**Background**

We make counter equipment for noodle bars and hotel buffets and sell it through dealers. Our customers need a six-axis collaborative arm with a gripper that lifts portion tubs and strainer baskets, tips out the noodles and serves the tub beside staff and guests. Dealers install the arm and repair it on site.

**Goals**

- Carry 3 kg at the tool face, besides the gripper, at 638 mm from the shoulder axis to the last wrist axis.
- Turn each joint at 180°/s. Every joint whose links do not meet must turn on without unwinding.
- Return to a taught point within ±0.5 mm.
- Grip with 25 N a finger. The tub is 66 mm wide under its rim, the basket's handle 20 mm round, and neither weighs over 1 kg filled.
- Hold its pose when power fails, sinking no more than 20 mm at the tool, and let staff free a joint by hand.
- Show from above that it is live.
- Let a dealer exchange a joint with hand tools.

**Constraints**

- Volume: 1,000 a year.
- Mass: 10 kg with the gripper, so that one person can set it on the counter.
- Cost: parts for about 3,500 dollars, without the controller.
- Mounting: four M6 on a 120 mm circle. The foot, without its supply plug, stays within a 180 mm circle.
- Tool face: ISO 9409-1-50-4-M6.
- Supply: our controller gives 48 V DC, 130 W on average and 13 A at most, with CAN and two stop lines. Either stop line alone must stop the arm.
- Environment: indoors up to 40 °C, with steam, broth splashes and daily wiping; IP54. Materials and grease at the gripper must suit food.

The designer's answer:

**What the shoulder has to hold**

The worst pose is the arm stretched level. The load gives 30 N × 0.64 m = 19 Nm. My weight estimate puts 3.4 kg at 0.14 m, 1.8 at 0.43, 0.9 at 0.55 and 1.9 at 0.64, which adds 29 Nm. So the shoulder holds about 48 Nm, or 49 with the wrist tilted so that the tool face lies 0.67 m out. About the base axis the inertia is near 3 kg m², and reaching 180°/s in 0.3 s takes 31 Nm. A shoulder that does both at once needs 80 Nm for a moment.

| Axis | Needed, about | Rated / peak |
|---|---|---|
| Base | 31 Nm, accelerating | 52 / 107 Nm |
| Shoulder | 49 Nm held, 80 Nm for a moment | 52 / 107 Nm |
| Elbow | 24 Nm held | 52 / 107 Nm |
| Wrist 1 | 6.5 Nm held | 10 / 36 Nm |
| Wrist 2 | 4 Nm held | 10 / 36 Nm |
| Wrist 3 | under 1 Nm with a tub | 10 / 36 Nm |

**Two sizes of joint, three of each**

One size for all six would be simplest to stock. But the bought core of a large joint weighs about 0.7 kg more than a small one. Three large ones in the wrist would add 0.7 kg × 9.81 × (0.54 + 0.55 + 0.64 m) = 12 Nm at the shoulder, and 61 Nm is over its rating. Six tailored joints would be lighter, but would mean six sets of spares for the dealers. I settle on two sizes.

The gears are strain wave sets of 100:1, size 20 and size 14. A size 17 at the shoulder is rated near 30 Nm, too little. At 180°/s the motors turn 3,000 rpm. The large motor is frameless, 55 mm across and 26 mm long, and gives 0.78 Nm: × 100 × 0.67 efficiency = 52 Nm. On its 37 mm bore that is 14 kPa of shear at the air gap; a heat run must show whether a closed case at 40 °C bears it. The small motor gives 0.15 Nm, or 10 Nm at the joint.

One crossed roller bearing carries each output. It takes tilt by itself, where a pair of ball bearings would need length between them. The base joint's bearing sees the 49 Nm, and the 80 in motion, as tilt, so its catalogue moment rating must be confirmed.

**Links side by side**

The upper arm lies about 100 mm beside the forearm, so the elbow folds ±160° before the wrist closes on the shoulder. A forked elbow would keep both tubes in one plane and stop much sooner. Lengths of 280, 260 and 98.5 mm make 638.5 mm.

Both arm tubes are 6063 aluminium, 60 mm across and 170 long. At the bored ends, 49 Nm on 6,200 mm³ is 8 MPa. Even the 107 Nm peak, tripled at the screw holes, makes 52, under the alloy's fatigue strength near 70, so strength doesn't set the wall. The sunk M3 screws do: their countersinks are 1.9 deep, and the 3 mm wall keeps 2.5 at the ends. Each tube is bonded to its necks as well as screwed, which removes play.

**Turning on without unwinding**

A coiled cable would be cheaper, but it needs a stop. Each joint therefore has a hollow shaft, a cable tube through it and a slip ring behind. Eight leads with one kind of plug run from board to board. The large joints' power rings bear 15 A against the supply's 13. The wrist's bear 10 A; the first of them feeds two motors at 4.6 A peak and half an ampere of tool, 9.7 A in all. That is close, so the draw must be measured with all at their peak.

An encoder on the output, absolute over one turn, gives the position after the gear. An endless axis needs no turn counter. Torque sensors in six joints would strain the 3,500 dollars for parts, so contact is sensed from the motors' current.

**Holding when the power fails**

A solenoid lets a 4 mm pin fall into a six-spoke wheel on the motor shaft. The wheel may turn up to 60° before a spoke meets the pin, 0.6° at the joint. Shoulder, elbow and wrist 1 together can let the tool face sink by about 12 mm, and a tub held outward by 0.0105 × 1.57 m = 16.5 mm. With four spokes the tub could sink 25 mm, over the 20 allowed.

A wheel fixed to the shaft would take the full blow at 3,000 rpm. Mine sits between friction washers: 2 × 0.35 × 94 N × 10.8 mm = 0.71 Nm, or 71 Nm at a large joint. That is over the 49 held, and a loose stack with worn linings still gives 57. But the gear's friction raises the slip to 102 Nm, or 34 in the wrist, barely under the gears' peaks of 107 and 36, so it must be measured and the springs set to suit. The pin's knob can be pulled by hand once the cap is off.

Each stop line cuts the motor drives and the brake coils by its own path.

**A joint that a dealer can change**

Gear, motor, brake, encoders and boards form a cartridge that slides into its shell from the output side. A ring of screws through the output would be hard to reach behind the next shell. So a spigot centres the next link, a dowel clocks it, and a two-part clamp ring with a 20° cone draws the faces together. At 2 kN a screw the large ring, which also rubs on its flat side, presses with 2π × 2 kN / (tan (20° + 10° of friction) + tan 10°) = 17 kN. Friction, taken at a cautious 0.15 on a 30 mm radius, holds about 75 Nm; the ring's own grip and the dowel must carry the rest of the 107 Nm peak, which is to be tested. Once the covers over its plugs are off, two screws part the links; twelve more, or eight in the wrist, release the cartridge.

**Shells, steam and broth**

Base and housings are A356 aluminium, gravity die cast. Milling them from solid would waste most of the block, and pressure dies are hard to pay back at 1,000 a year. Sand cores form the crossing hollows of the housings. The same arm housing serves at both ends of the upper arm. The foot is 140 mm across, with the bolts in pockets instead of on ears.

Caps are moulded in PBT-GF30, which stands sunk screws better than polycarbonate. Each closes on a greased O-ring. An endless NBR band covers each output gap, and its lip runs round the next shell, outside the steel. A blue-lit window in the column's cap shows that the arm is live. Two pale hook-and-loop wraps on the tubes carry nothing.

**The gripper**

One servo pinion drives two racks, so the fingers stay centred. Its 1 Nm on a 9 mm radius gives 55 N a jaw before friction. The fingertips open from 40 to 80 mm and carry the tub by its rim; two vee pads further back take the basket's handle. Jaws and cover are stainless, pads and wiper silicone, and the slides run in food-grade grease. The servo has its own power-off brake.

**Order of assembly**

Each motor is built on the bench, joined to its gear, then given brake, encoders, driver board and slip ring. The finished cartridge goes into its shell. From the base outward, the leads are plugged in, most of them at a shell's open cap; then the spigot goes home, the clamp closes and the band slides over it. Caps follow, then the gripper. To change a joint, the dealer works backward.

**Check against the brief**

- Payload and reach: the reach is met, 638.5 mm against 638. The payload isn't shown, as 49 Nm held against 52 rests on estimated weights and efficiency. The margin is thin: the parts must be weighed, and the motor needs a heat run.
- Speed: met by ratio, 180°/s at 3,000 rpm; to be tested under load.
- Endless turning: met on five axes, though the counter stops the upper arm's sweep and the tool can meet the forearm at some wrist angles; the elbow has ±160°. Slip ring life is to be tested.
- Repeatability: to be tested.
- Grip: 55 N before friction against 25; to be tested. Tub and handle fit within the jaws' travel: 66 mm in 40 to 80, and 20 mm in the pads' 16 to 56.
- Sinking on power loss: missed by the sum. From standstill a tub held outward can sink 0.0105 × 1.57 m = 16.5 mm and the tool face about 12 mm, and any slip of the clutch as the spoke strikes the pin adds to both. That slip, and the longer one from full speed, are to be tested. At the tub only 3.5 mm are left for the slip, but the shoulder, which holds about 37 Nm with a tub, alone adds 0.0105 × 37 / (102 − 37) × 0.8 m = 5 mm. So the wheel needs more spokes, and whether the pin still drops between them at full speed must be tested.
- Freeing by hand: missed, as three cap screws come first, too slow for someone pinned. Each joint needs a spring-back release that staff can pull with the cap on, a hand under the arm because it drops once freed; its way past the seal and the column's lamp has to be worked out.
- Live light and joint exchange: met, though the base joint's plug is reached from under the foot.
- Mass: missed. I estimate 11.4 kg against 10; the full-length gears, clamp rings and slip rings are the price of this layout. I see no cheap cure: both tubes weigh only 0.5 kg, so less reach saves little, and even without payload the elbow holds 24 Nm − 30 N × 0.36 m = 13 Nm, too much for a small joint. Would you accept 11.4 kg?
- Cost: not costed; the parts must be priced against the 3,500 dollars before release. Two joint sizes, shared castings and contact sensing by motor current instead of torque sensors serve it. Current sensing is coarser, so contact forces must be measured.
- Foot: met; with its socket it fits a 160 mm circle, against 180, and its four M6 holes lie on the 120 mm circle.
- Tool face: met. The flange is 60 mm across, so a rim at its face brings the outside to the standard's 63, for tools that don't centre in the recess.
- Supply: the 13 A limit is respected by sharing current among the axes; the 130 W average is to be tested.
- Stop lines: either alone stops the arm by the circuit; no performance level has been worked out. It must be, and reach PL d as ISO 10218-1 asks, before the arm runs beside guests.
- IP54: to be tested. Every opening has a seal, but none has been sprayed.
- Food-safe gripper: to be confirmed. Tips, pads and wiper are silicone and the grease suits food, but the silicone's grade, the paint, the bare aluminium of jaw guide and finger spacers, the sensor and the lead still need certificates.

The outside release and the wheel with more spokes aren't in the model that follows yet. Both of them, the proof of the stop lines and the measured contact forces must come before any arm is delivered.

design.py (build123d, millimetres) builds the pieces and their assembly, and ends with product, the parts list, where each made piece names the folder of its shop programs. Its other words: bodies: what moves as one, the first standing still; joins: how the copies of a body hold; joints: a tree, each at 0 in the pose drawn; stops: copies that meet at the end of a range; couples: gears, screws, belts and cables; cables: drawn only; order: each copy with the way it comes from, and how far; show: about six seconds of the product at work; stands: false if it is held, hung or bolted down; mounted: what a wall, door or bench holds; prop: only held or worked on; yearly: how many are made in a year; spec: the ratings, loads, sizes and flows of such a product; drives: what moves each axis; tools: tool points with their payload; unit: two parts of one bought reducer or screw. Part 1 of 4:

FILE: design.py
"""Six-axis collaborative arm, 3 kg at 638 mm, with a two-finger gripper for a noodle counter."""

import math
from collections import defaultdict, namedtuple
from functools import cache
from types import SimpleNamespace

from build123d import *


class Sizes(SimpleNamespace):
    """A named set of sizes."""

    __hash__ = object.__hash__


# ======================================== Sizes ========================================

# ---- Axes
SHOULDER_Z, UPPER_ARM, FOREARM = 216, 280, 260
WRIST_SIDE, WRIST_DROP, FLANGE_REACH = 120.5, 98.5, 83.5
SHOULDER_ANGLE, ELBOW_ANGLE, WRIST_1_ANGLE, WRIST_2_ANGLE = 40, 109, 33, -7  # from straight up
ELBOW_RANGE, JOINT_SPEED, GEAR_RATIO = 160, 180, 100  # the other five axes turn without end

# ---- Screws and fits. Every screw in metal goes in with a medium locking compound, which also seals its thread.
PITCH = {2: 0.4, 2.5: 0.45, 3: 0.5, 4: 0.7, 6: 1, 8: 0.5, 16: 1}  # M8 and M16 are the sockets' fine threads
CLEAR = {2: 2.4, 2.5: 2.9, 3: 3.4, 4: 4.5, 6: 6.6}
HEAD = {2: 3.8, 2.5: 4.5, 3: 5.5, 4: 7, 6: 10}  # ISO 4762
KEY = {2: 1.5, 2.5: 2, 3: 2.5, 4: 3, 6: 5}
SUNK_HEAD, SUNK_BELOW = 2.24, 0.25  # ISO 10642: head across, in diameters; its top under the surface
PILOT_PLAY, GLUE_PLAY, DOWEL_FIT, PLASTIC_FIT, LEAD_IN = 0.04, 0.05, 0.02, 0.09, 0.5
FINE_FIT = 0.01  # the play or the interference of each fit that centres the wave generator
CLAMP_FLANK, CLAMP_PLAY, CLAMP_GAP, CLAMP_STAND_OFF = 20, 0.7, 2.5, 0.3  # the ring that joins a link to an output
BAND_GAP, BAND_BEAD, LIP_LAND = 0.4, 1, 2
BAND_STRETCH, LIP_STRETCH = 0.03, 0.02  # the shares by which a band's bore and its lip are moulded under size
SEAL_SQUEEZE, GROOVE_WIDTH = 0.25, 1.4  # an O-ring between two flat faces, in cords

# ---- What both sizes of joint module share
JOURNAL_D, BEARING_D, BEARING_W, BEARING_SPLIT, BEARING_FLANGE_D, BEARING_FLANGE_W, BALL_D = 15, 24, 5, 18, 26.5, 1.1, 2.4  # 6802 and F6802
WAVE_BORE, WAVE_D, WAVE_T, WAVE_FITTED, WAVE_FREE, WAVE_BITE = 20, 23.6, 0.3, 0.7, 1.2, 0.15  # 38 N/mm
SEAL_D, SEAL_W, SEAL_STEP_D, SEAL_STEP_W, SPLINE_PILOT = 21, 3, 19, 0.7, 1.5
SHAFT_BORE, SHAFT_BODY_D, CAM_SEAT_D, CAM_FLATS, SHAFT_NOSE, BRAKE_FLATS = 9, 17, 14, 13, 1.2, 14
STATOR_LEDGE, BEARING_BOSS_D, ROTOR_LAND, ROTOR_WAIST_R, ROTOR_COLLAR_T = 0.8, 28, 5, 1, 1
CABLE_TUBE_D, CABLE_TUBE_BORE, RING_SEAT_D, RING_FLAT, CABLE_BUSH_D, CABLE_BUSH_L = 8, 5.5, 7.5, 3.5, 6.5, 2
TUBE_BEARING_D, TUBE_BEARING_W, TUBE_BEARING_SPLIT = 12, 3.5, 10  # MR128
SHIELD_T, SHIELD_PILOT, SHIELD_RECESS_D, SHIM_T, WRIST_SHIM_T = 4, 1.2, 38.7, 1.5, 0.3
RETAINER_D, RETAINER_BORE, RETAINER_T, RETAINER_PCD, RETAINER_SCREWS, RETAINER_NIP = 38.4, 22.6, 1.2, 33.6, 3, 0.1
SPRING_D, SPRING_DISCS, SPRING_FITTED, SPRING_BITE, CLUTCH_T, LINING_D, LINING_T = 28, 3, 1.7, 0.3, 0.6, 27, 0.5
WHEEL_D, WHEEL_HUB_D, WHEEL_BORE, WHEEL_T, WHEEL_SPOKES, SPOKE_W = 38.6, 31, 15.2, 1, 6, 5
CLIP_T, CLIP_GROOVE_W, CLIP_GROOVE, CLIP_STANDS = 0.4, 0.5, 0.35, 0.8
RING_D, RING_TRACK_R, OUTPUT_RING_T, HEAD_GAP = 29, 11.24, 1.5, 1.4  # nonius rings for iC-MU heads; the gap is from ring to board
RING_HUB_D, RING_HUB_L, RING_SETTING, SET_SCREW_Z, SET_SCREW_L = 13, 4.5, 1, 2.7, 3  # the output's ring can be set 0.7 either way
SOLENOID_AT, SOLENOID_R, SOLENOID_IN, SOLENOID_OUT, SOLENOID_W, SOLENOID_EAR, SOLENOID_FOOT, PEG_D = 120, 18.3, 14.9, 24, 10, 18.5, 1.5, 2.5
PIN_D, PIN_STROKE, ARMATURE_D, KNOB_D, KNOB_CLEAR = 4, 2.5, 5, 6, 3
LEAD_AT, LEAD_R, LEAD_D, LEAD_NOTCH, LEAD_NOTCH_R = 240, 22, 4, 5, 21.4
SPACER_R, SPACER_AT, SPACER_L, SPACERS = 22, 60, 8, 3
BOARD_T, ENCODER_T, ENCODER_BORE, BOARD_HOLE, BOARD_PLAY = 1.6, 1, 10, 2.2, 0.6
SLIP_D, SLIP_NECK_D, SLIP_NECK_L, SLIP_CORE_D, SLIP_NOSE, SLIP_HOLE, SLIP_EXIT = 15.5, 12.4, 4.8, 8, 5, 15, 2
BUS_SOCKET, BUS_X = (4.9, 14.4, 8), 12.5  # one kind of plug from the inlet to the tool flange
COUPLER_X, COUPLER_Z, COUPLER_L, COUPLER_CLIP = -35.5, 34, 18, 1  # in the elbow, where the forearm's lead begins
SMALL_SOCKET, TOOL_BOARD_SOCKET, STACK_SOCKET = (4.5, 6, 7.3), (4.5, 12.3, 7.3), (3.4, 5.6, 4.5)  # deep, long, and high with the plug in
SOCKET_R, BRAKE_SOCKET_AT, LAMP_SOCKET_AT, STACK_AT, MOTOR_SOCKET_AT = 19.5, 153, 25, 30, 270

# Heights behind the shield's back
WHEEL_Z = SPRING_FITTED + CLUTCH_T + LINING_T
MOTOR_RING_Z, CLIP_Z = WHEEL_Z + WHEEL_T + LINING_T, SPACER_L - HEAD_GAP
SHAFT_END, OUTPUT_RING_Z = CLIP_Z + 1, SPACER_L + ENCODER_T + HEAD_GAP
TUBE_END, INNER_SEAL_Z = OUTPUT_RING_Z + RING_HUB_L + 0.3, SHAFT_END - TUBE_BEARING_W - SEAL_W
SOLENOID_Z, SOLENOID_TOP, ARMATURE_Z, GUARD_TOP = WHEEL_Z + WHEEL_T + 0.4, 20, (11, 18), SPACER_L - 0.5


def module_sizes(**given):
    """A joint module. Its z runs into the housing from the housing's face; the output lies below 0."""
    m = Sizes(**given)
    m.output_face = -m.rim_t - 1
    m.recess_z = m.output_face - m.web
    m.tube_z = m.recess_z + CABLE_BUSH_L
    m.output_end = m.mouth_z - m.spigot_l
    m.link_z = m.mouth_z - m.neck_l
    m.throat = m.neck_l + m.wall
    m.hub_end = m.race_z + m.cup_boss_t - 1
    m.case_z = m.ring_z + m.ring_t
    m.seal_z = m.case_z + SPLINE_PILOT + 0.2
    m.washer_z = m.seal_z + SEAL_W + SEAL_STEP_W
    m.front_bearing_z = m.washer_z + WAVE_FITTED
    m.chamber_z = m.front_bearing_z + BEARING_W
    m.floor_z = m.chamber_z - m.nest  # the large motor reaches forward round the front bearing
    m.stack_z = m.floor_z + 0.5 + m.winding
    m.rotor_seat_z = max(m.stack_z, m.chamber_z + 1)
    m.shield_z = m.stack_z + m.stack + m.winding + 0.7 + SHIELD_PILOT
    m.back_z = m.shield_z + SHIELD_T
    m.retainer_z = m.back_z - SHIM_T
    m.rear_bearing_z = m.retainer_z - BEARING_W
    m.board_z = m.back_z + 2 * SPACER_L + ENCODER_T
    m.slip_z = m.back_z + TUBE_END + 0.5
    return m


# Both gears have a catalogue's standard cup; their teeth are not drawn
# Size 20 gear for base, shoulder and elbow
LARGE = module_sizes(
    name="Large", gear_d=70, rim_d=85, rim_t=3.5, mount_pcd=78, mount_m=3, mount_n=12, mount_l=10, lip=8, dowel_d=3, dowel_l=8,
    race_d=52, race_z=8, hub_d=16, cup_d=50, cup_boss_d=32, cup_boss_t=7, ring_z=29.5, ring_t=7.5, ring_pilot_d=54, gear_seal=(55, 1),
    tie_pcd=62, tie_m=3, tie_n=8, tie_l=55, stator_d=55, stator_bore=37, stack=26, winding=3, nest=6, rotor_bore=30, rotor_collar_d=31, flat_x=31.5,
    recess_d=47, web=5, out_m=4, out_n=8, out_pcd=38, out_l=12, cup_pcd=24, cup_l=25, dowel_r=20,
    mouth_z=-12, spigot_d=52, spigot_l=3, neck_d=63.2, neck_l=6.5, collar_d=70, collar_t=3.5, key_d=3, key_l=8, key_r=29,
    socket_d=88, clamp_z=-7, clamp_m=3, clamp_l=16, clamp_r=39.5, clamp_seat=7.5, band_d=93, band_w=21.5, wall=3.5,
    spring_t=0.45, spring_free=1.05, spring_z=0, spring_n=94, lead_bush_l=SHIELD_T + SHIELD_PILOT, rated=52, peak=107,
    board_d=68, motor_socket=(18, 12.7, 7), slip_l=21, slip_amps=15, slip_lead=250, phase_d=1.2)
# Size 14 gear for the wrist
SMALL = module_sizes(
    name="Small", gear_d=50, rim_d=60, rim_t=3, mount_pcd=55, mount_m=2.5, mount_n=8, mount_l=8, lip=6, dowel_d=2.5, dowel_l=6,
    race_d=36, race_z=5, hub_d=13, cup_d=35.5, cup_boss_d=26, cup_boss_t=5, ring_z=22.5, ring_t=6, ring_pilot_d=38.5, gear_seal=(39, 0.6),
    tie_pcd=44, tie_m=2.5, tie_n=6, tie_l=45, stator_d=38, stator_bore=24.6, stack=10, winding=2.5, nest=0, rotor_bore=SHAFT_BODY_D, rotor_collar_d=19, flat_x=21.5,
    recess_d=34.2, web=3.5, out_m=3, out_n=6, out_pcd=27, out_l=8, cup_pcd=19.5, cup_l=16, dowel_r=15,
    mouth_z=-10, spigot_d=37, spigot_l=2.5, neck_d=44.2, neck_l=4.5, collar_d=48.6, collar_t=2.4, key_d=2, key_l=6, key_r=20.3,
    socket_d=61, clamp_z=-6, clamp_m=2.5, clamp_l=12, clamp_r=27.2, clamp_seat=5, band_d=64, band_w=17.5, wall=3,
    spring_t=0.35, spring_free=0.8, spring_z=WRIST_SHIM_T, spring_n=32, lead_bush_l=SHIELD_T, rated=10, peak=36,
    board_d=49, motor_socket=(5.5, 10, 8.8), slip_l=18, slip_amps=10, slip_lead=185, phase_d=1)

# ---- Arm tubes, and the necks that carry them
TUBE_D, TUBE_BORE, TUBE_SEAT_D, TUBE_L = 60, 54, 55, 170
NECK_SPIGOT_L, NECK_BORE = 16, 45
TUBE_SCREWS, TUBE_SCREW_Z = 6, 5
TUBE_BAND_D, TUBE_BAND_W, TUBE_BAND_STRETCH = 64, 10, 1.3
WRAP_T, UPPER_WRAP_L, FORE_WRAP_L, WRAP_GAP = 2.5, 22, 48, 6

# ---- Caps
CAP_WALL, CAP_SEAT, CAP_RIM_WALL, DRAFT = 2, 6.5, 2.5, 1
CAP_SCREWS, CAP_SCREW_AT, CAP_SCREW_Z = 3, 100, 3
CORD, GLAND_STEP, CORD_STRETCH = 1.5, 1, 0.5  # the O-ring under each cap, in silicone grease and squeezed by a fifth
NOTCH_AT, NOTCH_W, NOTCH_H = 70, 6, 1.2  # two notches in the rim, to lever the cap off
COLUMN_CAP = Sizes(name="Column cap", d=99, high=13, crown=2, edge=4.5)
DOME_CAP = Sizes(name="Dome cap", d=92, high=23, crown=8, edge=12)
WRIST_1_CAP = Sizes(name="Wrist 1 cap", d=64, high=12, crown=1, edge=5)
WRIST_2_CAP = Sizes(name="Wrist 2 cap", d=73, high=12, crown=2, edge=4)
WRIST_3_CAP = Sizes(name="Wrist 3 cap", d=64, high=17, crown=2, edge=9)
WINDOW_D, WINDOW_BORE, WINDOW_T = 62, 56, 1.5
LAMP_BOARD_D, LAMP_BOSS_R, LAMP_BOSS_D, LAMP_BOSSES, LAMP_Z, LAMP_PILOT = 78, 35.5, 4.4, 3, 3, 1.8

# ---- Housings: a barrel along z, and a branch along x that is a socket for the next output or a neck for a tube
COLUMN = Sizes(name="Column", module=LARGE, d=96, seam=153, branch_z=100, reach=59.5, neck=None, blend=3, cap=COLUMN_CAP)
ARM_HOUSING = Sizes(name="Arm housing", module=LARGE, d=92, seam=98, branch_z=41, reach=55, neck=(74, 64), blend=6, cap=DOME_CAP)
ELBOW = Sizes(name="Elbow", module=LARGE, d=88, dome_z=59.5, dome=36, branch_z=48.5, reach=55, neck=(74, 64), blend=6, cap=None)
WRIST_1 = Sizes(name="Wrist 1 housing", module=SMALL, d=64, seam=89.5, branch_z=56, reach=35, neck=(62, 62), blend=2, cap=WRIST_1_CAP)
WRIST_2 = Sizes(name="Wrist 2 housing", module=SMALL, d=70, seam=86, branch_z=48, reach=43.5, neck=None, blend=2, cap=WRIST_2_CAP)
WRIST_3 = Sizes(name="Wrist 3 housing", module=SMALL, d=64, seam=81, branch_z=35, reach=40.5, neck=None, blend=2, cap=WRIST_3_CAP)

# ---- Base
COLUMN_Z = SHOULDER_Z - COLUMN.branch_z
BASE_TOP = COLUMN_Z + LARGE.mouth_z
BASE_NECK, BELL_TOP = COLUMN_Z + LARGE.link_z, COLUMN_Z - LARGE.band_w - BAND_GAP
FOOT_D, FOOT_PCD, FOOT_HOLES, FOOT_T, BASE_WALL = 140, 120, 4, 10, 4
POCKET_D, POCKET_Z, SCALLOP_D = 11, 22, 12.5
BELL = [(70, 0), (69.7, 8), (67.4, 22), (60, 37), (51, 57), (47.7, 80), (47, BELL_TOP)]  # radius, height
PILLAR_D, RIB_L, BOLT_LAND_D, DRAIN_D = 17, 10, 12, 3
REBATE_D, REBATE_Z, REBATE_R, PLATE_PLAY, PLATE_T, GASKET_T, GASKET_FITTED = 135.4, 6, 4.5, 0.2, 1.5, 1.5, 1
PLATE_BOSS_R, PLATE_BOSS_D, PLATE_BOSS_AT = 61, 6.5, 22
EARTH_AT, EARTH_R, EARTH_Z, EARTH_BOSS_D, LUG_T, LUG_L = 160, 54, 16, 9, 0.8, 16
INLET_AT, INLET_Z, INLET_R, INLET_PAD_D, INLET_WALL, INLET_M, INLET_WAYS = 135, 22, 71, 25, 7, 16, 7
INLET_PLUG_TURN, SUPPLY_CABLE_D, SUPPLY_LOOP_R = (-70, 0, 30), 5, 28

# ---- Tool flange: z = 0 is its face, ISO 9409-1-50-4-M6
FLANGE_L = FLANGE_REACH - WRIST_3.branch_z + SMALL.mouth_z
FLANGE_D, ISO_PCD, ISO_RECESS_D, ISO_RECESS, ISO_DOWEL_D, ISO_DOWEL_DEPTH, ISO_THREAD = 60, 50, 31.5, 5, 6, 6, 9
ISO_RIM_D, ISO_RIM_L = 63, 8
FLANGE_BOARD_D, FLANGE_BOARD_Z, FLANGE_BOARD_R, FLANGE_WELL_D, FLANGE_WELL_Z = 36, -16.5, 15, 25, -11
FLANGE_SOCKET_X = 7
BUTTON_D, BUTTON_HEAD_D, BUTTON_Z, BUTTON_AT, BUTTON_STEP = 8, 9.5, -25.5, 12, 24
TOOL_SOCKET_AT, TOOL_SOCKET_M = -55, 8

# ---- Gripper: z runs out from the flange face, the jaws move along x
BODY_W, BODY_H, BODY_L, BODY_R, SENSOR_CORNER_R, BODY_PILOT = 66, 52, 58, 16, 3, 3
DOWEL_SLOT_L, DOWEL_SLOT_DEPTH = 7, 4.5
WELL_W, WELL_H, WELL_R, WELL_PLAY, BODY_FLOOR = 50, 47, 8.5, 0.1, 7
WELL_GLAND, WELL_GLAND_L, PORT_D, PORT_GLAND_D = 1.1, 2, 12, 16.2  # the O-rings' seats, and the holes that the leads' plugs pass
GUIDE_W, GUIDE_H, GUIDE_T, GUIDE_R, GUIDE_PILOT, GUIDE_SCREW_X, GUIDE_HEAD_D = 80, 56, 10, 8, 4, 29.5, 8
MODULE, PINION_TEETH, PINION_W, BACKLASH, PINION_ROOM_D = 1, 18, 6, 0.1, 21
SERVO_D, SERVO_L, SERVO_SCREW_X, SERVO_PILOT_D, SERVO_SHAFT_D, SERVO_KEY, SERVO_KEY_R = 36, 36, 14.5, 12, 6, 2, 4
SERVO_SOCKET, SERVO_SOCKET_X, SERVO_HEAD_DEPTH = (4.5, 10, 5), 7, 6
JAW_L, JAW_W, JAW_T, JAW_R, JAW_GAPS, JAW_PLAY, JAW_LIFT = 54, 13, 7, 3, 11, 0.05, 0.15
JAW_IN, JAW_OUT, JAW_AT = -10, 10, 3  # the jaw's middle: shut, open, and on the cup
POST_L, POST_W, POST_H, POST_Y, POST_SCREW_Z = 9, 6, 17, 15, (8, 14)
FORK_W, FORK_H, FORK_Y, FORK_DEPTH, FINGER_DOWEL, FINGER_DOWEL_PITCH = 16, 12, 13.5, 5, (3, 10), 10  # the finger's spacer
LINER_T, COVER_T, COVER_SCREW = 1, 1.5, (24, 24.5)
WIPER_T, WIPER_FITTED, WIPER_LIP, WIPER_SQUEEZE = 0.6, 0.5, 0.7, 0.35
FINGER_X, FINGER_T, FINGER_L, FINGER_H, FINGER_ROOT, FINGER_BAR, FINGER_BAR_H, FINGER_R = 32, 6, 95, 20, 13, (21, 33), 48, 3
TIP_Z, TIP_L, TIP_WALL, TIP_NOSE, TIP_BEVEL, TIP_STRETCH = 60, 45, 2, 9, 5, 0.2
PAD_T, PAD_H, PAD_VEE = 14, 16, 2
SENSOR_Y, SENSOR_Z, SENSOR_SCREW, SENSOR_SPIGOT, SENSOR_CANT, GROMMET_Z, GROMMET_SQUEEZE = -12, 33, (-5, 10), 4, 35, 38, 0.8
CUP_L, CUP_H, CUP_Z = 78, 56, 152
PITCH_R = MODULE * PINION_TEETH / 2
GUIDE_FACE = BODY_L + GUIDE_T
JAW_Y, JAW_Z = PITCH_R - MODULE, GUIDE_FACE - JAW_T
COVER_Z = GUIDE_FACE + LINER_T + WIPER_FITTED
COVER_FACE = COVER_Z + COVER_T
FORK_Z = GUIDE_FACE + sum(POST_SCREW_Z) / 2
FINGER_Z = COVER_FACE + 1
CUP_W = 2 * (JAW_AT + FINGER_X - TIP_WALL)

# ---- Wires
WIRE_D, POWER_D, EARTH_D, TOOL_LEAD_D, SLACK = 0.8, 1.5, 1.2, 4, 13  # the power leads are AWG 18 in thin-wall ETFE
BUS_LEADS = [(POWER_D, "red", -0.8, 0), (POWER_D, "black", 0.8, 0),  # +48 V and its return: diameter, colour, place in the bundle
             (WIRE_D, "orange", 1.9, -0.42), (WIRE_D, "yellow", 1.9, 0.42),  # the two stop rails
             (WIRE_D, "green", 0, -0.9), (WIRE_D, "green", 0, 0.9),  # earth
             (WIRE_D, "white", -1.9, -0.42), (WIRE_D, "blue", -1.9, 0.42)]  # CAN

UP = (Align.CENTER, Align.CENTER, Align.MIN)
DOWN = (Align.CENTER, Align.CENTER, Align.MAX)
TAPER = math.tan(math.radians(DRAFT))


# ======================================== Sketches and holes ========================================


def section(points, plane=Plane.XZ):
    """A half section from corners (radius, z); a third number is a chamfer, or a radius if negative."""
    with BuildSketch(plane) as sketch:
        Polygon(*[p[:2] for p in points], align=None)
        for r, z, size in (p for p in points if len(p) == 3):
            corner = sketch.vertices().sort_by_distance((r, z, 0))[0]
            chamfer(corner, size) if size > 0 else fillet(corner, -size)
    return sketch.sketch


def ring(bore, d, z0, z1):
    """The half section of a plain ring."""
    return section([(bore / 2, z0), (d / 2, z0), (d / 2, z1), (bore / 2, z1)])


def frame(origin, z, x):
    return Plane(origin=origin, z_dir=z, x_dir=x).location


def on_circle(pcd, count, z, start=0, down=False):
    """Places on a bolt circle, their z out of the face."""
    return [Rot(0, 0, start + 360 * k / count) * Pos(pcd / 2, 0, z) * Rot(180 * down, 0, 0) for k in range(count)]


def on_rim(d, count, z, start=0):
    """Places round a cylinder, their z outward."""
    return [Rot(0, 0, start + 360 * k / count) * Pos(d / 2, 0, z) * Rot(0, 90, 0) for k in range(count)]


Holes = namedtuple("Holes", "places d depth kind sink", defaults=("drilled", 0))


def clearance(places, m, depth, sunk=False):
    return Holes(places, CLEAR[m], depth, "drilled", round(SUNK_HEAD * m + 2 * SUNK_BELOW, 1) * sunk)


def tapped(places, m, depth, blind=False):
    return Holes(places, m, depth, "blind thread" if blind else "thread")


def reamed(places, d, depth, blind=False):
    return Holes(places, d, depth, "blind ream" if blind else "ream", round(d + 0.6, 1))


def cut(*all_holes):
    """Cuts sets of holes into the part that is being built. Under a blind thread or reamed seat the drill goes on."""
    for holes in all_holes:
        r, above = holes.d / 2, 0.2
        mouth = [(holes.sink / 2 + above, above), (r, r - holes.sink / 2)] if holes.sink else [(r, above)]
        bottom = [(r, -holes.depth)]
        tip = 0
        if "blind" in holes.kind:
            core, on = (r - PITCH[holes.d] / 2, 3 * PITCH[holes.d]) if "thread" in holes.kind else (r - 0.1, 0.5)
            bottom, tip = bottom + [(core, -holes.depth), (core, -holes.depth - on)], 0.6 * core
        tool = Solid.revolve(section([(0, above), *mouth, *bottom, (0, bottom[-1][1] - tip)], Plane.XZ.rotated((0, 0, 40))).face(), 360, Axis.Z)
        with Locations(*holes.places):
            add(tool, mode=Mode.SUBTRACT)


def flatted(d, flats):
    """A circle with two flats."""
    with BuildSketch() as sketch:
        Circle(d / 2)
        Rectangle(d + 2, flats, mode=Mode.INTERSECT)
    return sketch.sketch


# ======================================== Standard parts ========================================


@cache
def make_cap_screw(m, length):
    """ISO 4762."""
    with BuildPart() as screw:
        Cylinder(HEAD[m] / 2, m, align=UP)
        Cylinder(m / 2, length, align=DOWN)
        with BuildSketch(Plane.XY.offset(m)):
            RegularPolygon(KEY[m] / 2, 6, major_radius=False)
        extrude(amount=-m / 2, mode=Mode.SUBTRACT)
    return screw.part


@cache
def make_sunk_screw(m, length):
    """ISO 10642."""
    head = SUNK_HEAD * m / 2
    with BuildPart() as screw:
        revolve(section([(0, -length), (m / 2, -length), (m / 2, m / 2 - head), (head, 0), (0, 0)]), Axis.Z)
        with BuildSketch():
            RegularPolygon(m / 3, 6, major_radius=False)
        extrude(amount=-0.45 * m, mode=Mode.SUBTRACT)
    return screw.part


@cache
def make_set_screw(m, length):
    """ISO 4026."""
    with BuildPart() as screw:
        revolve(section([(0, -length), (m / 2, -length, m / 8), (m / 2, 0), (0, 0)]), Axis.Z)
        with BuildSketch():
            RegularPolygon(0.225 * m, 6, major_radius=False)
        extrude(amount=-0.6 * m, mode=Mode.SUBTRACT)
    return screw.part


@cache
def make_tapping_screw():
    """Pan head, 2.2 x 6.5."""
    with BuildPart() as screw:
        revolve(section([(0, -6.5), (0.2, -6.5), (1.1, -4.7), (1.1, 0), (2.1, 0), (2.1, 1.8, 0.7), (0, 1.8)]), Axis.Z)
    return screw.part


@cache
def make_dowel(d, length):
    """ISO 2338."""
    with BuildPart() as dowel:
        revolve(section([(0, 0), (d / 2, 0, d / 10), (d / 2, length, d / 10), (0, length)]), Axis.Z)
    return dowel.part


@cache
def make_ring(bore, d, width):
    """A bearing's ring, a shim or a friction washer."""
    with BuildPart() as plain:
        revolve(ring(bore, d, 0, width), Axis.Z)
    return plain.part


@cache
def make_floating_ring(inner):
    """The front bearing. Only its balls hold its outer ring, in which their row is drawn as a torus"""
    with BuildPart() as race:
        revolve(ring(JOURNAL_D, BEARING_SPLIT - 0.1, 0, BEARING_W) if inner else ring(BEARING_SPLIT + 0.2, BEARING_D, 0, BEARING_W), Axis.Z)
        with Locations((0, 0, BEARING_W / 2)):
            Torus((JOURNAL_D + BEARING_D) / 4, BALL_D / 2 + 0.04 * inner, mode=Mode.SUBTRACT if inner else Mode.ADD)
    return race.part


@cache
def make_flanged_ring():
    with BuildPart() as race:
        revolve(ring(BEARING_SPLIT + 0.2, BEARING_D, 0, BEARING_W) + ring(BEARING_D, BEARING_FLANGE_D, BEARING_W - BEARING_FLANGE_W, BEARING_W), Axis.Z)
    return race.part


@cache
def make_wave_spring():
    """Three waves, drawn free, and so a little into the case's shoulder and the bearing that it presses on."""
    rise, steps = (WAVE_FREE - WAVE_T) / 2, 12
    corner = lambda d, k: (d / 2 * math.cos(math.tau * k / steps), d / 2 * math.sin(math.tau * k / steps), rise * (1 - math.cos(3 * math.tau * k / steps)))
    with BuildLine() as rims:
        for d in (WAVE_BORE, WAVE_D):
            Spline(*[corner(d, k) for k in range(steps)], periodic=True)
    with BuildPart() as washer:
        add(Solid.extrude(Face.make_surface_from_curves(*rims.edges()), (0, 0, WAVE_T)))
    return washer.part


@cache
def make_shaft_seal(shaft, d):
    """Its lip looks down, toward the grease."""
    bore, r = shaft / 2, d / 2
    with BuildPart() as seal:
        revolve(section([(bore, 0), (bore + 0.5, 0), (bore + 1, 2), (r - 0.6, 2), (r - 0.6, 0), (r, 0), (r, SEAL_W), (bore + 0.8, SEAL_W), (bore, 0.6)]), Axis.Z)
    return seal.part


@cache
def make_retaining_ring(shaft):
    with BuildPart() as clip:
        revolve(ring(shaft - 2 * CLIP_GROOVE, shaft + 2 * CLIP_STANDS, 0, CLIP_T), Axis.Z, 345)
    return clip.part


@cache
def make_o_ring(bore, cord=CORD):
    with BuildPart() as seal:
        Torus((bore + cord) / 2, cord / 2)
    return seal.part


SPACER_THREAD = tapped([Pos(0, 0, SPACER_L)], 2, 4.5)


@cache
def make_spacer():
    """M2 hexagon spacer, male and female."""
    with BuildPart() as spacer:
        with BuildSketch():
            RegularPolygon(2, 6, major_radius=False, rotation=30)
        extrude(amount=SPACER_L)
        Cylinder(1, 3, align=DOWN)
        cut(SPACER_THREAD)
    return spacer.part


@cache
def make_bush(d, length, guard=0.5):
    """A nylon bush that keeps wires off a hole's edge; its collar lies on z = 0, and it stands guard high."""
    r, bore = (d + DOWEL_FIT) / 2, d / 2 - 0.4
    with BuildPart() as bush:
        revolve(section([(bore, -length), (r, -length, 0.2), (r, guard), (bore, guard, -0.2)]) + ring(d, d + 1.4, 0, 0.5), Axis.Z)
    return bush.part


@cache
def make_grommet(bore, hole, wall):
    """For a hole in a wall that lies under z = 0."""
    r, lip = hole / 2, 1
    with BuildPart() as grommet:
        revolve(section([(bore / 2, -wall - lip), (r + 0.7, -wall - lip, 0.5), (r + 0.7, -wall), (r, -wall), (r, 0), (r + lip, 0), (r + lip, lip, -0.6), (bore / 2, lip)]), Axis.Z)
    return grommet.part


@cache
def make_socket(size):
    """A keyed board socket with its latched plug in it."""
    deep, long, high = size
    with BuildPart() as socket:
        Box(deep, long, high - 1.5, align=UP)
        Box(deep - 1, long - 1, high, align=UP)
        with Locations((deep / 2 - 0.5, 0, 0)):
            Box(1, long / 4, high, align=UP)
    return socket.part


@cache
def make_bus_coupler():
    """The socket of the forearm's lead, with the elbow joint's plug in it. It pulls out of a clip that is stuck to the elbow's wall"""
    deep, long, _ = BUS_SOCKET
    with BuildPart() as coupler:
        with BuildSketch(Plane.XY.offset(COUPLER_Z + COUPLER_L / 3)):
            with Locations((COUPLER_X + deep / 2 + COUPLER_CLIP, 0)):
                Rectangle(2 * deep, long + 2 * COUPLER_CLIP, align=(Align.MAX, Align.CENTER))
            Circle(ELBOW.d / 2 - LARGE.wall, mode=Mode.INTERSECT)
        extrude(amount=COUPLER_L * 2 / 3 - COUPLER_CLIP)
        with Locations((COUPLER_X, 0, COUPLER_Z)):
            Box(deep, long, COUPLER_L, align=UP)
    return coupler.part


@cache
def make_stack_header():
    """On the encoder board; its pins are drawn as one blade."""
    deep, long, high = STACK_SOCKET
    with BuildPart() as header:
        Box(deep, long, SPACER_L - high, align=UP)
        Box(deep - 1.7, long - 1.4, SPACER_L - 2, align=UP)
    return header.part


@cache
def make_stack_socket():
    """Under the driver board."""
    deep, long, high = STACK_SOCKET
    with BuildPart() as socket:
        Box(deep, long, high, align=UP)
        with Locations((0, 0, 1.5)):
            Box(deep - 1.7, long - 1.4, high, align=UP, mode=Mode.SUBTRACT)
    return socket.part


# ======================================== Joint modules ========================================


def mount_places(m, z, down=True):
    return on_circle(m.mount_pcd, m.mount_n, z, 180 / m.mount_n, down)


def mount_dowel(m, z, down=True):
    return on_circle(m.mount_pcd, 1, z, 180, down)


def tie_places(m, z):
    return on_circle(m.tie_pcd, m.tie_n, z, 180 / m.tie_n)


def output_places(m, z):
    return on_circle(m.out_pcd, m.out_n, z, 0, True)


def cup_places(m, z):
    return on_circle(m.cup_pcd, m.out_n, z, 180 / m.out_n, True)


def output_dowel(m, z, down=True):
    return on_circle(2 * m.dowel_r, 1, z, 180 / m.out_n, down)


def gear_dowels(pcd, z):
    """Two dowels help the screws of each gear member with the peak torque."""
    return on_circle(pcd, 2, z)


def key_place(m):
    """The dowel that clocks a link on an output, seen from the face where they meet."""
    return Pos(m.key_r, 0, 0)


def spacer_places(z):
    return on_circle(2 * SPACER_R, SPACERS, z, SPACER_AT)


def retainer_places(z):
    return on_circle(RETAINER_PCD, RETAINER_SCREWS, z, SPACER_AT)


def ear_places(z, at=SOLENOID_AT):
    return [p for side in (-1, 1) for p in on_circle(2 * SPACER_R, 1, z, at + side * SOLENOID_EAR)]


def outer_race_threads(m):
    return tapped(tie_places(m, m.ring_z), m.tie_m, 8)


def inner_race_threads(m):
    return tapped(output_places(m, m.output_face), m.out_m, m.race_z - m.output_face)


def cup_threads(m):
    return tapped(cup_places(m, m.race_z), m.out_m, m.cup_boss_t)


@cache
def make_outer_race(m):
    """Crossed roller bearing: the flanged outer ring, whose skirt carries the circular spline."""
    r, mid, body, bore = m.race_d / 2 + 0.1, (m.race_z - m.rim_t) / 2, (m.gear_d - PILOT_PLAY) / 2, m.ring_pilot_d / 2
    waist = [(body, m.lip + 1), (bore + 2, m.lip + 1), (bore + 2, m.ring_z - 8), (body, m.ring_z - 8, LEAD_IN)]
    with BuildPart() as race:
        revolve(section([(r, -m.rim_t), (m.rim_d / 2, -m.rim_t, 0.3), (m.rim_d / 2, 0), (body, 0), *waist, (body, m.ring_z, 0.3), (bore, m.ring_z, 0.3),
                         (bore, m.race_z), (r, m.race_z), (r, mid + 2.5), (r + 2.5, mid), (r, mid - 2.5)]), Axis.Z)
        cut(clearance(mount_places(m, -m.rim_t), m.mount_m, m.rim_t), Holes(mount_dowel(m, -m.rim_t), m.dowel_d + DOWEL_FIT, m.rim_t), outer_race_threads(m),
            Holes(gear_dowels(m.tie_pcd, m.ring_z), m.dowel_d - DOWEL_FIT, m.dowel_l / 2))
    return race.part


@cache
def make_inner_race(m):
    r, mid = m.race_d / 2 - 0.1, (m.race_z - m.rim_t) / 2
    with BuildPart() as race:
        revolve(section([(m.hub_d / 2, m.output_face, LEAD_IN), (r, m.output_face, 0.3), (r, mid - 2), (r - 2, mid), (r, mid + 2), (r, m.race_z, 0.3), (m.hub_d / 2, m.race_z)]), Axis.Z)
        cut(inner_race_threads(m), clearance(cup_places(m, m.output_face), m.out_m, m.race_z - m.output_face),
            Holes(output_dowel(m, m.output_face) + gear_dowels(m.cup_pcd, m.race_z), m.dowel_d - DOWEL_FIT, m.dowel_l / 2))
    return race.part


@cache
def make_flexspline(m):
    r, floor, boss, wall = m.cup_d / 2, m.race_z + 1.5, m.cup_boss_d / 2, 0.4
    with BuildPart() as cup:
        revolve(section([(m.hub_d / 2, m.race_z, 0.3), (boss, m.race_z), (boss, floor), (r, floor, -1.4), (r, m.ring_z - 1), (r + 0.5, m.ring_z), (r + 0.5, m.case_z),
                         (r - wall, m.case_z), (r - wall, floor + wall, -1), (boss, floor + wall), (boss, m.race_z + m.cup_boss_t), (m.hub_d / 2, m.race_z + m.cup_boss_t)]), Axis.Z)
        cut(cup_threads(m), Holes(gear_dowels(m.cup_pcd, m.race_z + m.cup_boss_t), m.dowel_d + DOWEL_FIT, m.cup_boss_t))
    return cup.part


@cache
def make_circular_spline(m):
    """Each face has a groove for an O-ring, inside the screws and dowels."""
    bore, pilot, r = m.cup_d / 2 + 0.6, (m.ring_pilot_d - FINE_FIT) / 2, m.gear_d / 2 - 0.1
    middle, wide, deep = sum(m.gear_seal), GROOVE_WIDTH * m.gear_seal[1], (1 - SEAL_SQUEEZE) * m.gear_seal[1]
    with BuildPart() as spline:
        revolve(section([(bore, m.ring_z - SPLINE_PILOT), (pilot, m.ring_z - SPLINE_PILOT, 0.3), (pilot, m.ring_z), (r, m.ring_z, 0.3), (r, m.case_z, 0.3), (pilot, m.case_z),
                         (pilot, m.case_z + SPLINE_PILOT, 0.3), (bore, m.case_z + SPLINE_PILOT)]), Axis.Z)
        for z in (m.ring_z, m.case_z - deep):
            revolve(ring(middle - wide, middle + wide, z, z + deep), Axis.Z, mode=Mode.SUBTRACT)
        cut(clearance(tie_places(m, m.case_z), m.tie_m, m.ring_t), Holes(gear_dowels(m.tie_pcd, m.case_z), m.dowel_d + DOWEL_FIT, m.ring_t))
    return spline.part


@cache
def make_wave_generator(m):
    """The oval cam in its thin ball bearing, drawn round"""
    r, z0, z1, hub = m.cup_d / 2 - 0.45, m.ring_z, m.case_z - 0.3, CAM_SEAT_D / 2 + 3
    with BuildPart() as cam:
        revolve(section([(0, z0), (r - 3.5, z0), (r - 3.5, z0 + 1), (r - 1, z0 + 1), (r - 1, z0), (r, z0), (r, z1), (r - 1, z1), (r - 1, z1 - 1), (r - 3.5, z1 - 1),
                         (r - 3.5, z1), (hub, z1), (hub, m.case_z + 1), (0, m.case_z + 1)]), Axis.Z)
        extrude(flatted(CAM_SEAT_D, CAM_FLATS + DOWEL_FIT), m.case_z + 1, mode=Mode.SUBTRACT)
        chamfer(cam.faces().sort_by(Axis.Z)[-1].inner_wires()[0].edges(), 0.3)
    return cam.part


@cache
def make_stator(m):
    r, bore, z0, z1 = (m.stator_d - GLUE_PLAY) / 2, m.stator_bore / 2, m.stack_z, m.stack_z + m.stack
    with BuildPart() as stator:
        revolve(section([(bore, z0), (bore + 0.6, z0), (bore + 0.6, z0 - m.winding, -1.5), (r - 1.2, z0 - m.winding, -1.5), (r - 1.2, z0), (r, z0), (r, z1),
                         (r - 1.2, z1), (r - 1.2, z1 + m.winding, -1.5), (bore + 0.6, z1 + m.winding, -1.5), (bore + 0.6, z1), (bore, z1)]), Axis.Z)
    return stator.part


@cache
def make_rotor(m):
    with BuildPart() as rotor:
        revolve(ring(m.rotor_bore, m.stator_bore - 0.8, m.stack_z, m.stack_z + m.stack), Axis.Z)
    return rotor.part


def flank_z(m, r):
    """The cone on an output's collar, up which the clamp draws the link."""
    return m.mouth_z + m.collar_t - (r - m.neck_d / 2) * math.tan(math.radians(CLAMP_FLANK))


def output_flange_section(m):
    spigot, collar, neck = (m.spigot_d - PILOT_PLAY) / 2, m.collar_d / 2, m.neck_d / 2
    hub, seat = (m.hub_d - PILOT_PLAY) / 2, (CABLE_TUBE_D - DOWEL_FIT) / 2
    return section([(m.recess_d / 2, m.output_end, 0.3), (spigot, m.output_end, LEAD_IN), (spigot, m.mouth_z), (collar, m.mouth_z), (collar, flank_z(m, collar)),
                    (neck, flank_z(m, neck)), (neck, m.output_face, LEAD_IN), (hub, m.output_face), (hub, m.hub_end, 0.4), (seat, m.hub_end, 0.4), (seat, m.tube_z),
                    (CABLE_BUSH_D / 2, m.tube_z), (CABLE_BUSH_D / 2, m.recess_z, 0.3), (m.recess_d / 2, m.recess_z)])


def key_depth(m):
    """How deep the dowel sits in the output; the spigot meets the link first."""
    return m.key_l - m.spigot_l + 0.5


def output_flange_holes(m):
    return [clearance(output_places(m, m.recess_z), m.out_m, m.web), clearance(cup_places(m, m.recess_z), m.out_m, m.web),
            reamed(output_dowel(m, m.output_face, False), m.dowel_d + DOWEL_FIT, m.web),
            Holes([Pos(0, 0, m.mouth_z) * Rot(180, 0, 0) * key_place(m)], m.key_d - DOWEL_FIT, key_depth(m), "blind ream")]


@cache
def make_output_flange(m):
    """Its hub centres the bearing and the flexspline; the next link is centred on its spigot and clamped to its collar."""
    with BuildPart() as flange:
        revolve(output_flange_section(m), Axis.Z)
        cut(*output_flange_holes(m))
    return flange.part


def clamp_section(m):
    bore, floor, r = m.neck_d / 2 + CLAMP_PLAY, m.collar_d / 2 + CLAMP_PLAY, m.socket_d / 2
    foot, lip = m.link_z + CLAMP_STAND_OFF, m.mouth_z - m.collar_t
    return section([(bore, foot), (r, foot, BAND_BEAD), (r, m.clamp_z, LEAD_IN), (bore, m.clamp_z), (bore, flank_z(m, bore)), (floor, flank_z(m, floor)), (floor, lip), (bore, lip)])


def clamp_place(m, side, y):
    """On the line of one of the clamp's two screws, its z along +y."""
    return Pos(side * m.clamp_r, y, (m.clamp_z + m.link_z + CLAMP_STAND_OFF) / 2) * Rot(-90, 0, 0)


def clamp_holes(m):
    """A half takes one screw's shank, and has the thread for the other."""
    return [clearance([clamp_place(m, 1, m.clamp_seat)], m.clamp_m, m.clamp_seat),
            tapped([clamp_place(m, -1, CLAMP_GAP / 2) * Rot(180, 0, 0)], m.clamp_m, m.clamp_l - m.clamp_seat, blind=True)]


@cache
def make_clamp_half(m):
    """Two screws draw two halves together. At 2 kN a screw (1.2 in the wrist) the link is pressed on its output with about 22 kN (13).
    Bore and groove stand 0.7 clear, so the cone takes up 0.25; collar, cone and groove stray by 0.15 together."""
    with BuildPart() as half:
        revolve(clamp_section(m), Axis.Z)
        split(bisect_by=Plane.XZ.offset(-CLAMP_GAP / 2), keep=Keep.BOTTOM)
        with BuildSketch(clamp_place(m, 1, m.clamp_seat)):
            SlotCenterPoint((5, 0), (0, 0), HEAD[m.clamp_m] + 0.5)
        extrude(amount=m.socket_d / 2, mode=Mode.SUBTRACT)
        cut(*clamp_holes(m))
    return half.part


def cable_tube_section(m, stock=0):
    """With stock, as it is before grinding."""
    bore, r, seat, step, end = CABLE_TUBE_BORE / 2, CABLE_TUBE_D / 2 + stock, (RING_SEAT_D - DOWEL_FIT) / 2 + stock, m.back_z + OUTPUT_RING_Z - RING_SETTING, m.back_z + TUBE_END
    return section([(bore, m.tube_z), (r, m.tube_z, 0.3 + stock), (r, step - 0.6), (seat, step), (seat, end, 0.3), (bore, end)])


@cache
def make_cable_tube(m):
    """Pressed into the output, and borne at its far end in the rotor shaft. It carries the output's encoder ring, whose set screw bears on the flat,
    and turns the slip ring, whose nose is pressed into the reamed end of its bore. The seal's track is hardened and ground."""
    with BuildPart() as tube:
        revolve(cable_tube_section(m), Axis.Z)
        with Locations((RING_FLAT + 1, 0, m.back_z + OUTPUT_RING_Z)):
            Box(2, CABLE_TUBE_D, TUBE_END, align=UP, mode=Mode.SUBTRACT)
    return tube.part


def plug_way(m):
    """A flat along the back of the module leaves the way for a plug between it and the housing."""
    with BuildSketch() as sketch:
        with Locations((m.flat_x + 5, 0)):
            Rectangle(10, m.gear_d)
    return sketch.sketch


def motor_case_waist(m):
    """Diameter, from z, to z: the tie screws run free beside it."""
    return m.tie_pcd - CLEAR[m.tie_m] - 0.3, m.case_z + 5, m.shield_z - LEAD_NOTCH - 1.5


def motor_case_section(m):
    """The front bearing slides in its seat, on a wave washer; the seal goes in from the gear's side."""
    r, seat, bearing, (waist, z0, z1) = m.gear_d / 2 - 0.1, m.stator_d / 2, (BEARING_D + FINE_FIT) / 2, motor_case_waist(m)
    ledge = [(seat, m.chamber_z)] if m.nest else [(seat, m.stack_z), (seat - STATOR_LEDGE, m.stack_z), (seat - STATOR_LEDGE, m.chamber_z)]
    return section([(m.ring_pilot_d / 2, m.case_z, 0.3), (r, m.case_z, LEAD_IN), (r, z0), (waist / 2, z0), (waist / 2, z1), (r, z1),
                    (r, m.shield_z, LEAD_IN), (seat, m.shield_z, 0.3),
                    *ledge, (bearing, m.chamber_z, LEAD_IN), (bearing, m.washer_z), (SEAL_STEP_D / 2, m.washer_z),
                    (SEAL_STEP_D / 2, m.seal_z + SEAL_W), (SEAL_D / 2, m.seal_z + SEAL_W), (SEAL_D / 2, m.seal_z, 0.3), (m.ring_pilot_d / 2, m.seal_z)])


def winding_recess(m):
    """Round the front bearing's boss: the foot of the stator's seat, its ledge, and room for the winding."""
    boss, seat = BEARING_BOSS_D / 2, m.stator_d / 2
    return section([(boss, m.floor_z), (seat - STATOR_LEDGE, m.floor_z), (seat - STATOR_LEDGE, m.stack_z), (seat, m.stack_z), (seat, m.chamber_z), (boss, m.chamber_z)])


def motor_case_holes(m):
    _, z0, z1 = motor_case_waist(m)
    return [clearance(tie_places(m, m.shield_z), m.tie_m, m.shield_z - z1), clearance([p * Rot(180, 0, 0) for p in tie_places(m, m.case_z)], m.tie_m, z0 - m.case_z)]

@cache
def make_motor_case(m):
    with BuildPart() as case:
        revolve(motor_case_section(m), Axis.Z)
        if m.nest:
            revolve(winding_recess(m), Axis.Z, mode=Mode.SUBTRACT)
        cut(*motor_case_holes(m))
        extrude(Pos(0, 0, motor_case_waist(m)[2]) * plug_way(m), m.shield_z, mode=Mode.SUBTRACT)
        if m.stator_d / 2 < LEAD_R:  # a notch lets the phase leads out of the narrow bore
            with BuildSketch(Plane.XY.offset(m.shield_z).rotated((0, 0, LEAD_AT))):
                SlotCenterPoint((LEAD_NOTCH_R - 3, 0), (LEAD_NOTCH_R, 0), LEAD_NOTCH)
            extrude(amount=-LEAD_NOTCH, mode=Mode.SUBTRACT)
    return case.part


def end_shield_section(m):
    """The rear bearing is pressed in from the back. Its flange stands a little over the recess, so that the retainer clamps it."""
    r, pilot, bearing, front = m.gear_d / 2 - 0.1, (m.stator_d - FINE_FIT) / 2, (BEARING_D - FINE_FIT) / 2, m.shield_z - SHIELD_PILOT
    room, stop, recess, floor = BEARING_FLANGE_D / 2 + 0.25, m.retainer_z - BEARING_FLANGE_W, SHIELD_RECESS_D / 2, m.retainer_z - RETAINER_NIP
    return section([(bearing, front), (pilot, front, 0.4), (pilot, m.shield_z), (r, m.shield_z), (r, m.back_z, LEAD_IN),
                    (recess, m.back_z), (recess, floor), (room, floor), (room, stop), (bearing, stop, 0.3)])


def end_shield_holes(m):
    deep = SHIELD_T + SHIELD_PILOT
    return [clearance(tie_places(m, m.back_z), m.tie_m, deep), Holes(on_circle(2 * LEAD_R, 1, m.back_z, LEAD_AT), LEAD_D, deep),
            tapped(spacer_places(m.back_z) + ear_places(m.back_z), 2, deep), reamed(on_circle(2 * SPACER_R, 1, m.back_z, SOLENOID_AT), PEG_D + DOWEL_FIT, deep),
            tapped(retainer_places(m.retainer_z - RETAINER_NIP), 2, deep - SHIM_T)]


@cache
def make_end_shield(m):
    with BuildPart() as shield:
        revolve(end_shield_section(m), Axis.Z)
        cut(*end_shield_holes(m))
        extrude(plug_way(m), m.back_z, mode=Mode.SUBTRACT)
    return shield.part


@cache
def make_bearing_retainer():
    """Clamps the rear bearing's flange in the shield, so that the rotor is located both ways, warm or cold. The wave generator thrusts with 110 N at most."""
    with BuildPart() as retainer:
        with BuildSketch():
            Circle(RETAINER_D / 2)
            Circle(RETAINER_BORE / 2, mode=Mode.SUBTRACT)
        extrude(amount=RETAINER_T)
        cut(clearance(retainer_places(RETAINER_T), 2, RETAINER_T))
    return retainer.part


def shaft_seats(m):
    """The ground seats as diameter, from z, to z: wave generator, seal and front bearing, rear bearing, brake."""
    return [(CAM_SEAT_D + FINE_FIT, m.ring_z - SHAFT_NOSE, m.case_z + 1), (JOURNAL_D + FINE_FIT, m.case_z + 1, m.chamber_z),
            (JOURNAL_D + FINE_FIT, m.rear_bearing_z, m.back_z - SHIM_T), (JOURNAL_D - FINE_FIT, m.back_z - SHIM_T, m.back_z + SHAFT_END)]


def rotor_collar(m):
    """From z, to z: the magnets' stop. It lies behind them where they overhang the front bearing."""
    back = m.stack_z + m.stack
    return (back, back + ROTOR_COLLAR_T) if m.nest else (m.chamber_z + 1, m.stack_z)


def rotor_waist(m):
    """Diameter, from z, to z: the large rotor's ring sits on a land at each end of it."""
    return SHAFT_BODY_D, m.rotor_seat_z + ROTOR_LAND, m.stack_z + m.stack - ROTOR_LAND


def rotor_shaft_section(m, stock=0):
    """With stock, as it is before grinding."""
    (cam, nose, hub), (journal, _, _), _, (brake, step, end) = [(d / 2 + stock, z0, z1) for d, z0, z1 in shaft_seats(m)]
    bore, body, inner, floor = SHAFT_BORE / 2, (SHAFT_BODY_D - GLUE_PLAY) / 2, (TUBE_BEARING_D - FINE_FIT) / 2, m.back_z + INNER_SEAL_Z
    seat, collar, (near, far) = (m.rotor_bore - GLUE_PLAY) / 2, m.rotor_collar_d / 2, rotor_collar(m)
    ahead = [(body, m.rotor_seat_z), (seat, m.rotor_seat_z, LEAD_IN), (seat, near)] if m.nest else [(body, near)]
    return section([(bore, nose, 0.3), (cam, nose, 0.3 + stock), (cam, hub), (journal, hub, 0.2 + stock), (journal, m.chamber_z), (body, m.chamber_z),
                    *ahead, (collar, near), (collar, far), (body, far), (body, m.rear_bearing_z, 0.3),
                    (journal, m.rear_bearing_z), (journal, step), (brake, step + 0.3), (brake, end, 0.2 + stock), (inner, end, 0.3), (inner, floor), (bore, floor)])


def shaft_flats(m):
    """Across, from z, to z: they drive the wave generator, and the brake's clutch."""
    return [(CAM_FLATS, m.ring_z - SHAFT_NOSE, m.case_z + 1), (BRAKE_FLATS, m.back_z + SPRING_FITTED - CLUTCH_T, m.back_z + SHAFT_END)]


def shaft_grooves(m):
    """The shaft's diameter and the lower wall of each groove for a retaining ring."""
    return [(CAM_SEAT_D, m.ring_z - CLIP_GROOVE_W), (JOURNAL_D, m.back_z + CLIP_Z + CLIP_T - CLIP_GROOVE_W)]


@cache
def make_rotor_shaft(m):
    """The seal's track is hardened, and ground with the journals."""
    with BuildPart() as shaft:
        revolve(rotor_shaft_section(m), Axis.Z)
        if m.nest:
            (waist, z0, z1), r = rotor_waist(m), m.rotor_bore / 2
            revolve(section([(waist / 2, z0, -ROTOR_WAIST_R), (r, z0), (r, z1 + LEAD_IN), (r - LEAD_IN, z1), (waist / 2, z1, -ROTOR_WAIST_R)]), Axis.Z, mode=Mode.SUBTRACT)
        for across, z0, z1 in shaft_flats(m):
            with Locations(*[(0, side * (across / 2 + 1), z0) for side in (-1, 1)]):
                Box(JOURNAL_D, 2, z1 - z0, align=UP, mode=Mode.SUBTRACT)
        for d, z in shaft_grooves(m):
            revolve(ring(d - 2 * CLIP_GROOVE, SHAFT_BODY_D, z, z + CLIP_GROOVE_W), Axis.Z, mode=Mode.SUBTRACT)
    return shaft.part


@cache
def make_brake_wheel():
    """With the power off, the solenoid's spring pushes a pin between its spokes. Between its two linings it slips at 0.71 Nm (0.24 in the wrist):
    71 Nm at the joint (24), or 102 (34) with the gear's friction. That is over what the load asks, and under the gear's peak."""
    with BuildPart() as wheel:
        with BuildSketch() as star:
            with PolarLocations(WHEEL_D / 4, WHEEL_SPOKES, 45):
                Rectangle(WHEEL_D / 2, SPOKE_W)
            Circle(WHEEL_D / 2, mode=Mode.INTERSECT)
            Circle(WHEEL_HUB_D / 2)
            fillet(star.vertices(), 0.5)
            Circle(WHEEL_BORE / 2, mode=Mode.SUBTRACT)
        extrude(amount=WHEEL_T)
    return wheel.part


@cache
def make_clutch_plate():
    """Keyed on the shaft's flats, so that the spring doesn't rub."""
    with BuildPart() as plate:
        with BuildSketch():
            Circle(RING_D / 2)
            add(flatted(WHEEL_BORE, BRAKE_FLATS + WHEEL_BORE - JOURNAL_D), mode=Mode.SUBTRACT)
        extrude(amount=CLUTCH_T)
    return plate.part


@cache
def make_brake_spring(m):
    """Three disc springs in series, from a shim on the rear bearing's inner ring to the clutch plate; drawn as fitted, and a little into the plate.
    They are pressed in by 1.45 (1 in the wrist), on the flat of their curve. With the stack 0.3 tight they give 96 N (34); with it 0.45 loose and
    the linings worn by 0.2, still 75 N (18), which holds 57 Nm at the joint (14)."""
    bore, r, t, land = WHEEL_BORE / 2, SPRING_D / 2, m.spring_t, 0.5
    pitch = (SPRING_FITTED - m.spring_z + SPRING_BITE) / SPRING_DISCS
    with BuildPart() as spring:
        revolve(section([(bore, 0), (r, pitch - t), (r, pitch + t), (bore + land, 2 * pitch), (r, 3 * pitch - t), (r, 3 * pitch),
                         (bore, 2 * pitch + t), (bore, 2 * pitch - t), (r - land, pitch), (bore, t)]), Axis.Z)
    return spring.part


@cache
def make_motor_ring():
    """The rotor's nonius tracks, on the top of a steel carrier that is keyed on the shaft; z = 0 is the shield's back."""
    with BuildPart() as magnet:
        with BuildSketch(Plane.XY.offset(MOTOR_RING_Z)):
            Circle(RING_D / 2)
            add(flatted(JOURNAL_D + FINE_FIT, BRAKE_FLATS + DOWEL_FIT), mode=Mode.SUBTRACT)
        extrude(amount=CLIP_Z - MOTOR_RING_Z)
    return magnet.part


RING_THREAD = tapped(on_rim(RING_HUB_D, 1, OUTPUT_RING_Z + SET_SCREW_Z), 2, SET_SCREW_L)


@cache
def make_output_ring():
    """Its tracks look down on the other side of the encoder board. Their poles are 1.3 wide, so their field has died away at the motor's head.
    Its hub slides on the cable tube: it is laid on a 0.5 feeler on the read head and locked there, so no other size enters the gap."""
    bore, r, hub, z = RING_SEAT_D / 2, RING_D / 2, RING_HUB_D / 2, OUTPUT_RING_Z
    with BuildPart() as magnet:
        revolve(section([(bore, z, 0.3), (r, z), (r, z + OUTPUT_RING_T), (hub, z + OUTPUT_RING_T), (hub, z + RING_HUB_L), (bore, z + RING_HUB_L)]), Axis.Z)
        cut(RING_THREAD)
    return magnet.part


@cache
def make_solenoid():
    """Frame, coil and foot; z = 0 is the shield's back, x points away from the shaft. A peg takes the blow of a spoke."""
    foot = WHEEL_D / 2 + 0.5
    with BuildPart() as solenoid:
        with BuildSketch():
            Circle(SMALL.board_d / 2 + 0.1)
            Circle(foot, mode=Mode.SUBTRACT)
            with Locations((SPACER_R, 0)):
                Rectangle(10, SOLENOID_W + 7, mode=Mode.INTERSECT)
        extrude(amount=SOLENOID_FOOT)
        with Locations(((foot + SOLENOID_OUT) / 2, 0, 0)):
            Box(SOLENOID_OUT - foot, SOLENOID_W, SOLENOID_Z, align=UP)
        with Locations(((SOLENOID_IN + SOLENOID_OUT) / 2, 0, SOLENOID_Z)):
            Box(SOLENOID_OUT - SOLENOID_IN, SOLENOID_W, SOLENOID_TOP - SOLENOID_Z, align=UP)
        with Locations((SPACER_R, 0, 0)):
            Cylinder(PEG_D / 2, SHIELD_T - 1, align=DOWN)
        with Locations((SOLENOID_R, 0, 0)):
            Cylinder(PIN_D / 2 + 0.03, SOLENOID_TOP, align=UP, mode=Mode.SUBTRACT)
        with Locations((SOLENOID_R, 0, ARMATURE_Z[1])):
            Cylinder(ARMATURE_D / 2 + 0.03, ARMATURE_Z[1] - ARMATURE_Z[0] + PIN_STROKE, align=DOWN, mode=Mode.SUBTRACT)
        cut(clearance(ear_places(SOLENOID_FOOT, 0), 2, SOLENOID_FOOT))
    return solenoid.part


@cache
def make_brake_pin():
    """The solenoid's plunger, drawn pulled back. When it has fallen its knob still stands clear, to free the joint by hand."""
    tip, r, (z0, z1), knob = WHEEL_Z + WHEEL_T + 0.5, PIN_D / 2, ARMATURE_Z, SOLENOID_TOP + KNOB_CLEAR + PIN_STROKE
    with BuildPart() as pin:
        revolve(section([(0, tip), (r, tip, 0.4), (r, z0), (ARMATURE_D / 2, z0), (ARMATURE_D / 2, z1), (r, z1), (r, SOLENOID_TOP + PIN_STROKE), (r / 2 + 0.25, SOLENOID_TOP + PIN_STROKE),
                         (r / 2 + 0.25, knob), (KNOB_D / 2, knob), (KNOB_D / 2, knob + 1.2, 0.3), (0, knob + 1.2)]), Axis.Z)
    return pin.part


def board_outline(m, bore):
    """A board behind a module: it clears the solenoid, and passes the housing's seat with 0.5 to spare."""
    with BuildSketch() as sketch:
        Circle(m.board_d / 2)
        add(plug_way(m), mode=Mode.SUBTRACT)
        with PolarLocations((SOLENOID_IN + SOLENOID_OUT) / 2 + BOARD_PLAY, 1, SOLENOID_AT):
            RectangleRounded(SOLENOID_OUT - SOLENOID_IN + 4 * BOARD_PLAY, SOLENOID_W + 2 * BOARD_PLAY, 1, mode=Mode.SUBTRACT)
        Circle(bore / 2, mode=Mode.SUBTRACT)
    return sketch.sketch


def lead_notch(r, angle):
    """Open to a board's edge, so that the motor's plug needn't be threaded."""
    with BuildSketch() as sketch:
        with PolarLocations(r + 5, 1, angle):
            SlotCenterToCenter(10, LEAD_D + BOARD_PLAY)
    return sketch.sketch


def phase_way(m):
    """Radius and angle at which the phase leads pass the driver board."""
    return (m.board_d / 2 - 1.2, MOTOR_SOCKET_AT) if m is LARGE else (LEAD_R, LEAD_AT)


@cache
def make_encoder_board():
    with BuildPart() as board:
        extrude(board_outline(SMALL, ENCODER_BORE) - lead_notch(LEAD_R, LEAD_AT), ENCODER_T)
        cut(Holes(spacer_places(ENCODER_T), BOARD_HOLE, ENCODER_T))
    return board.part
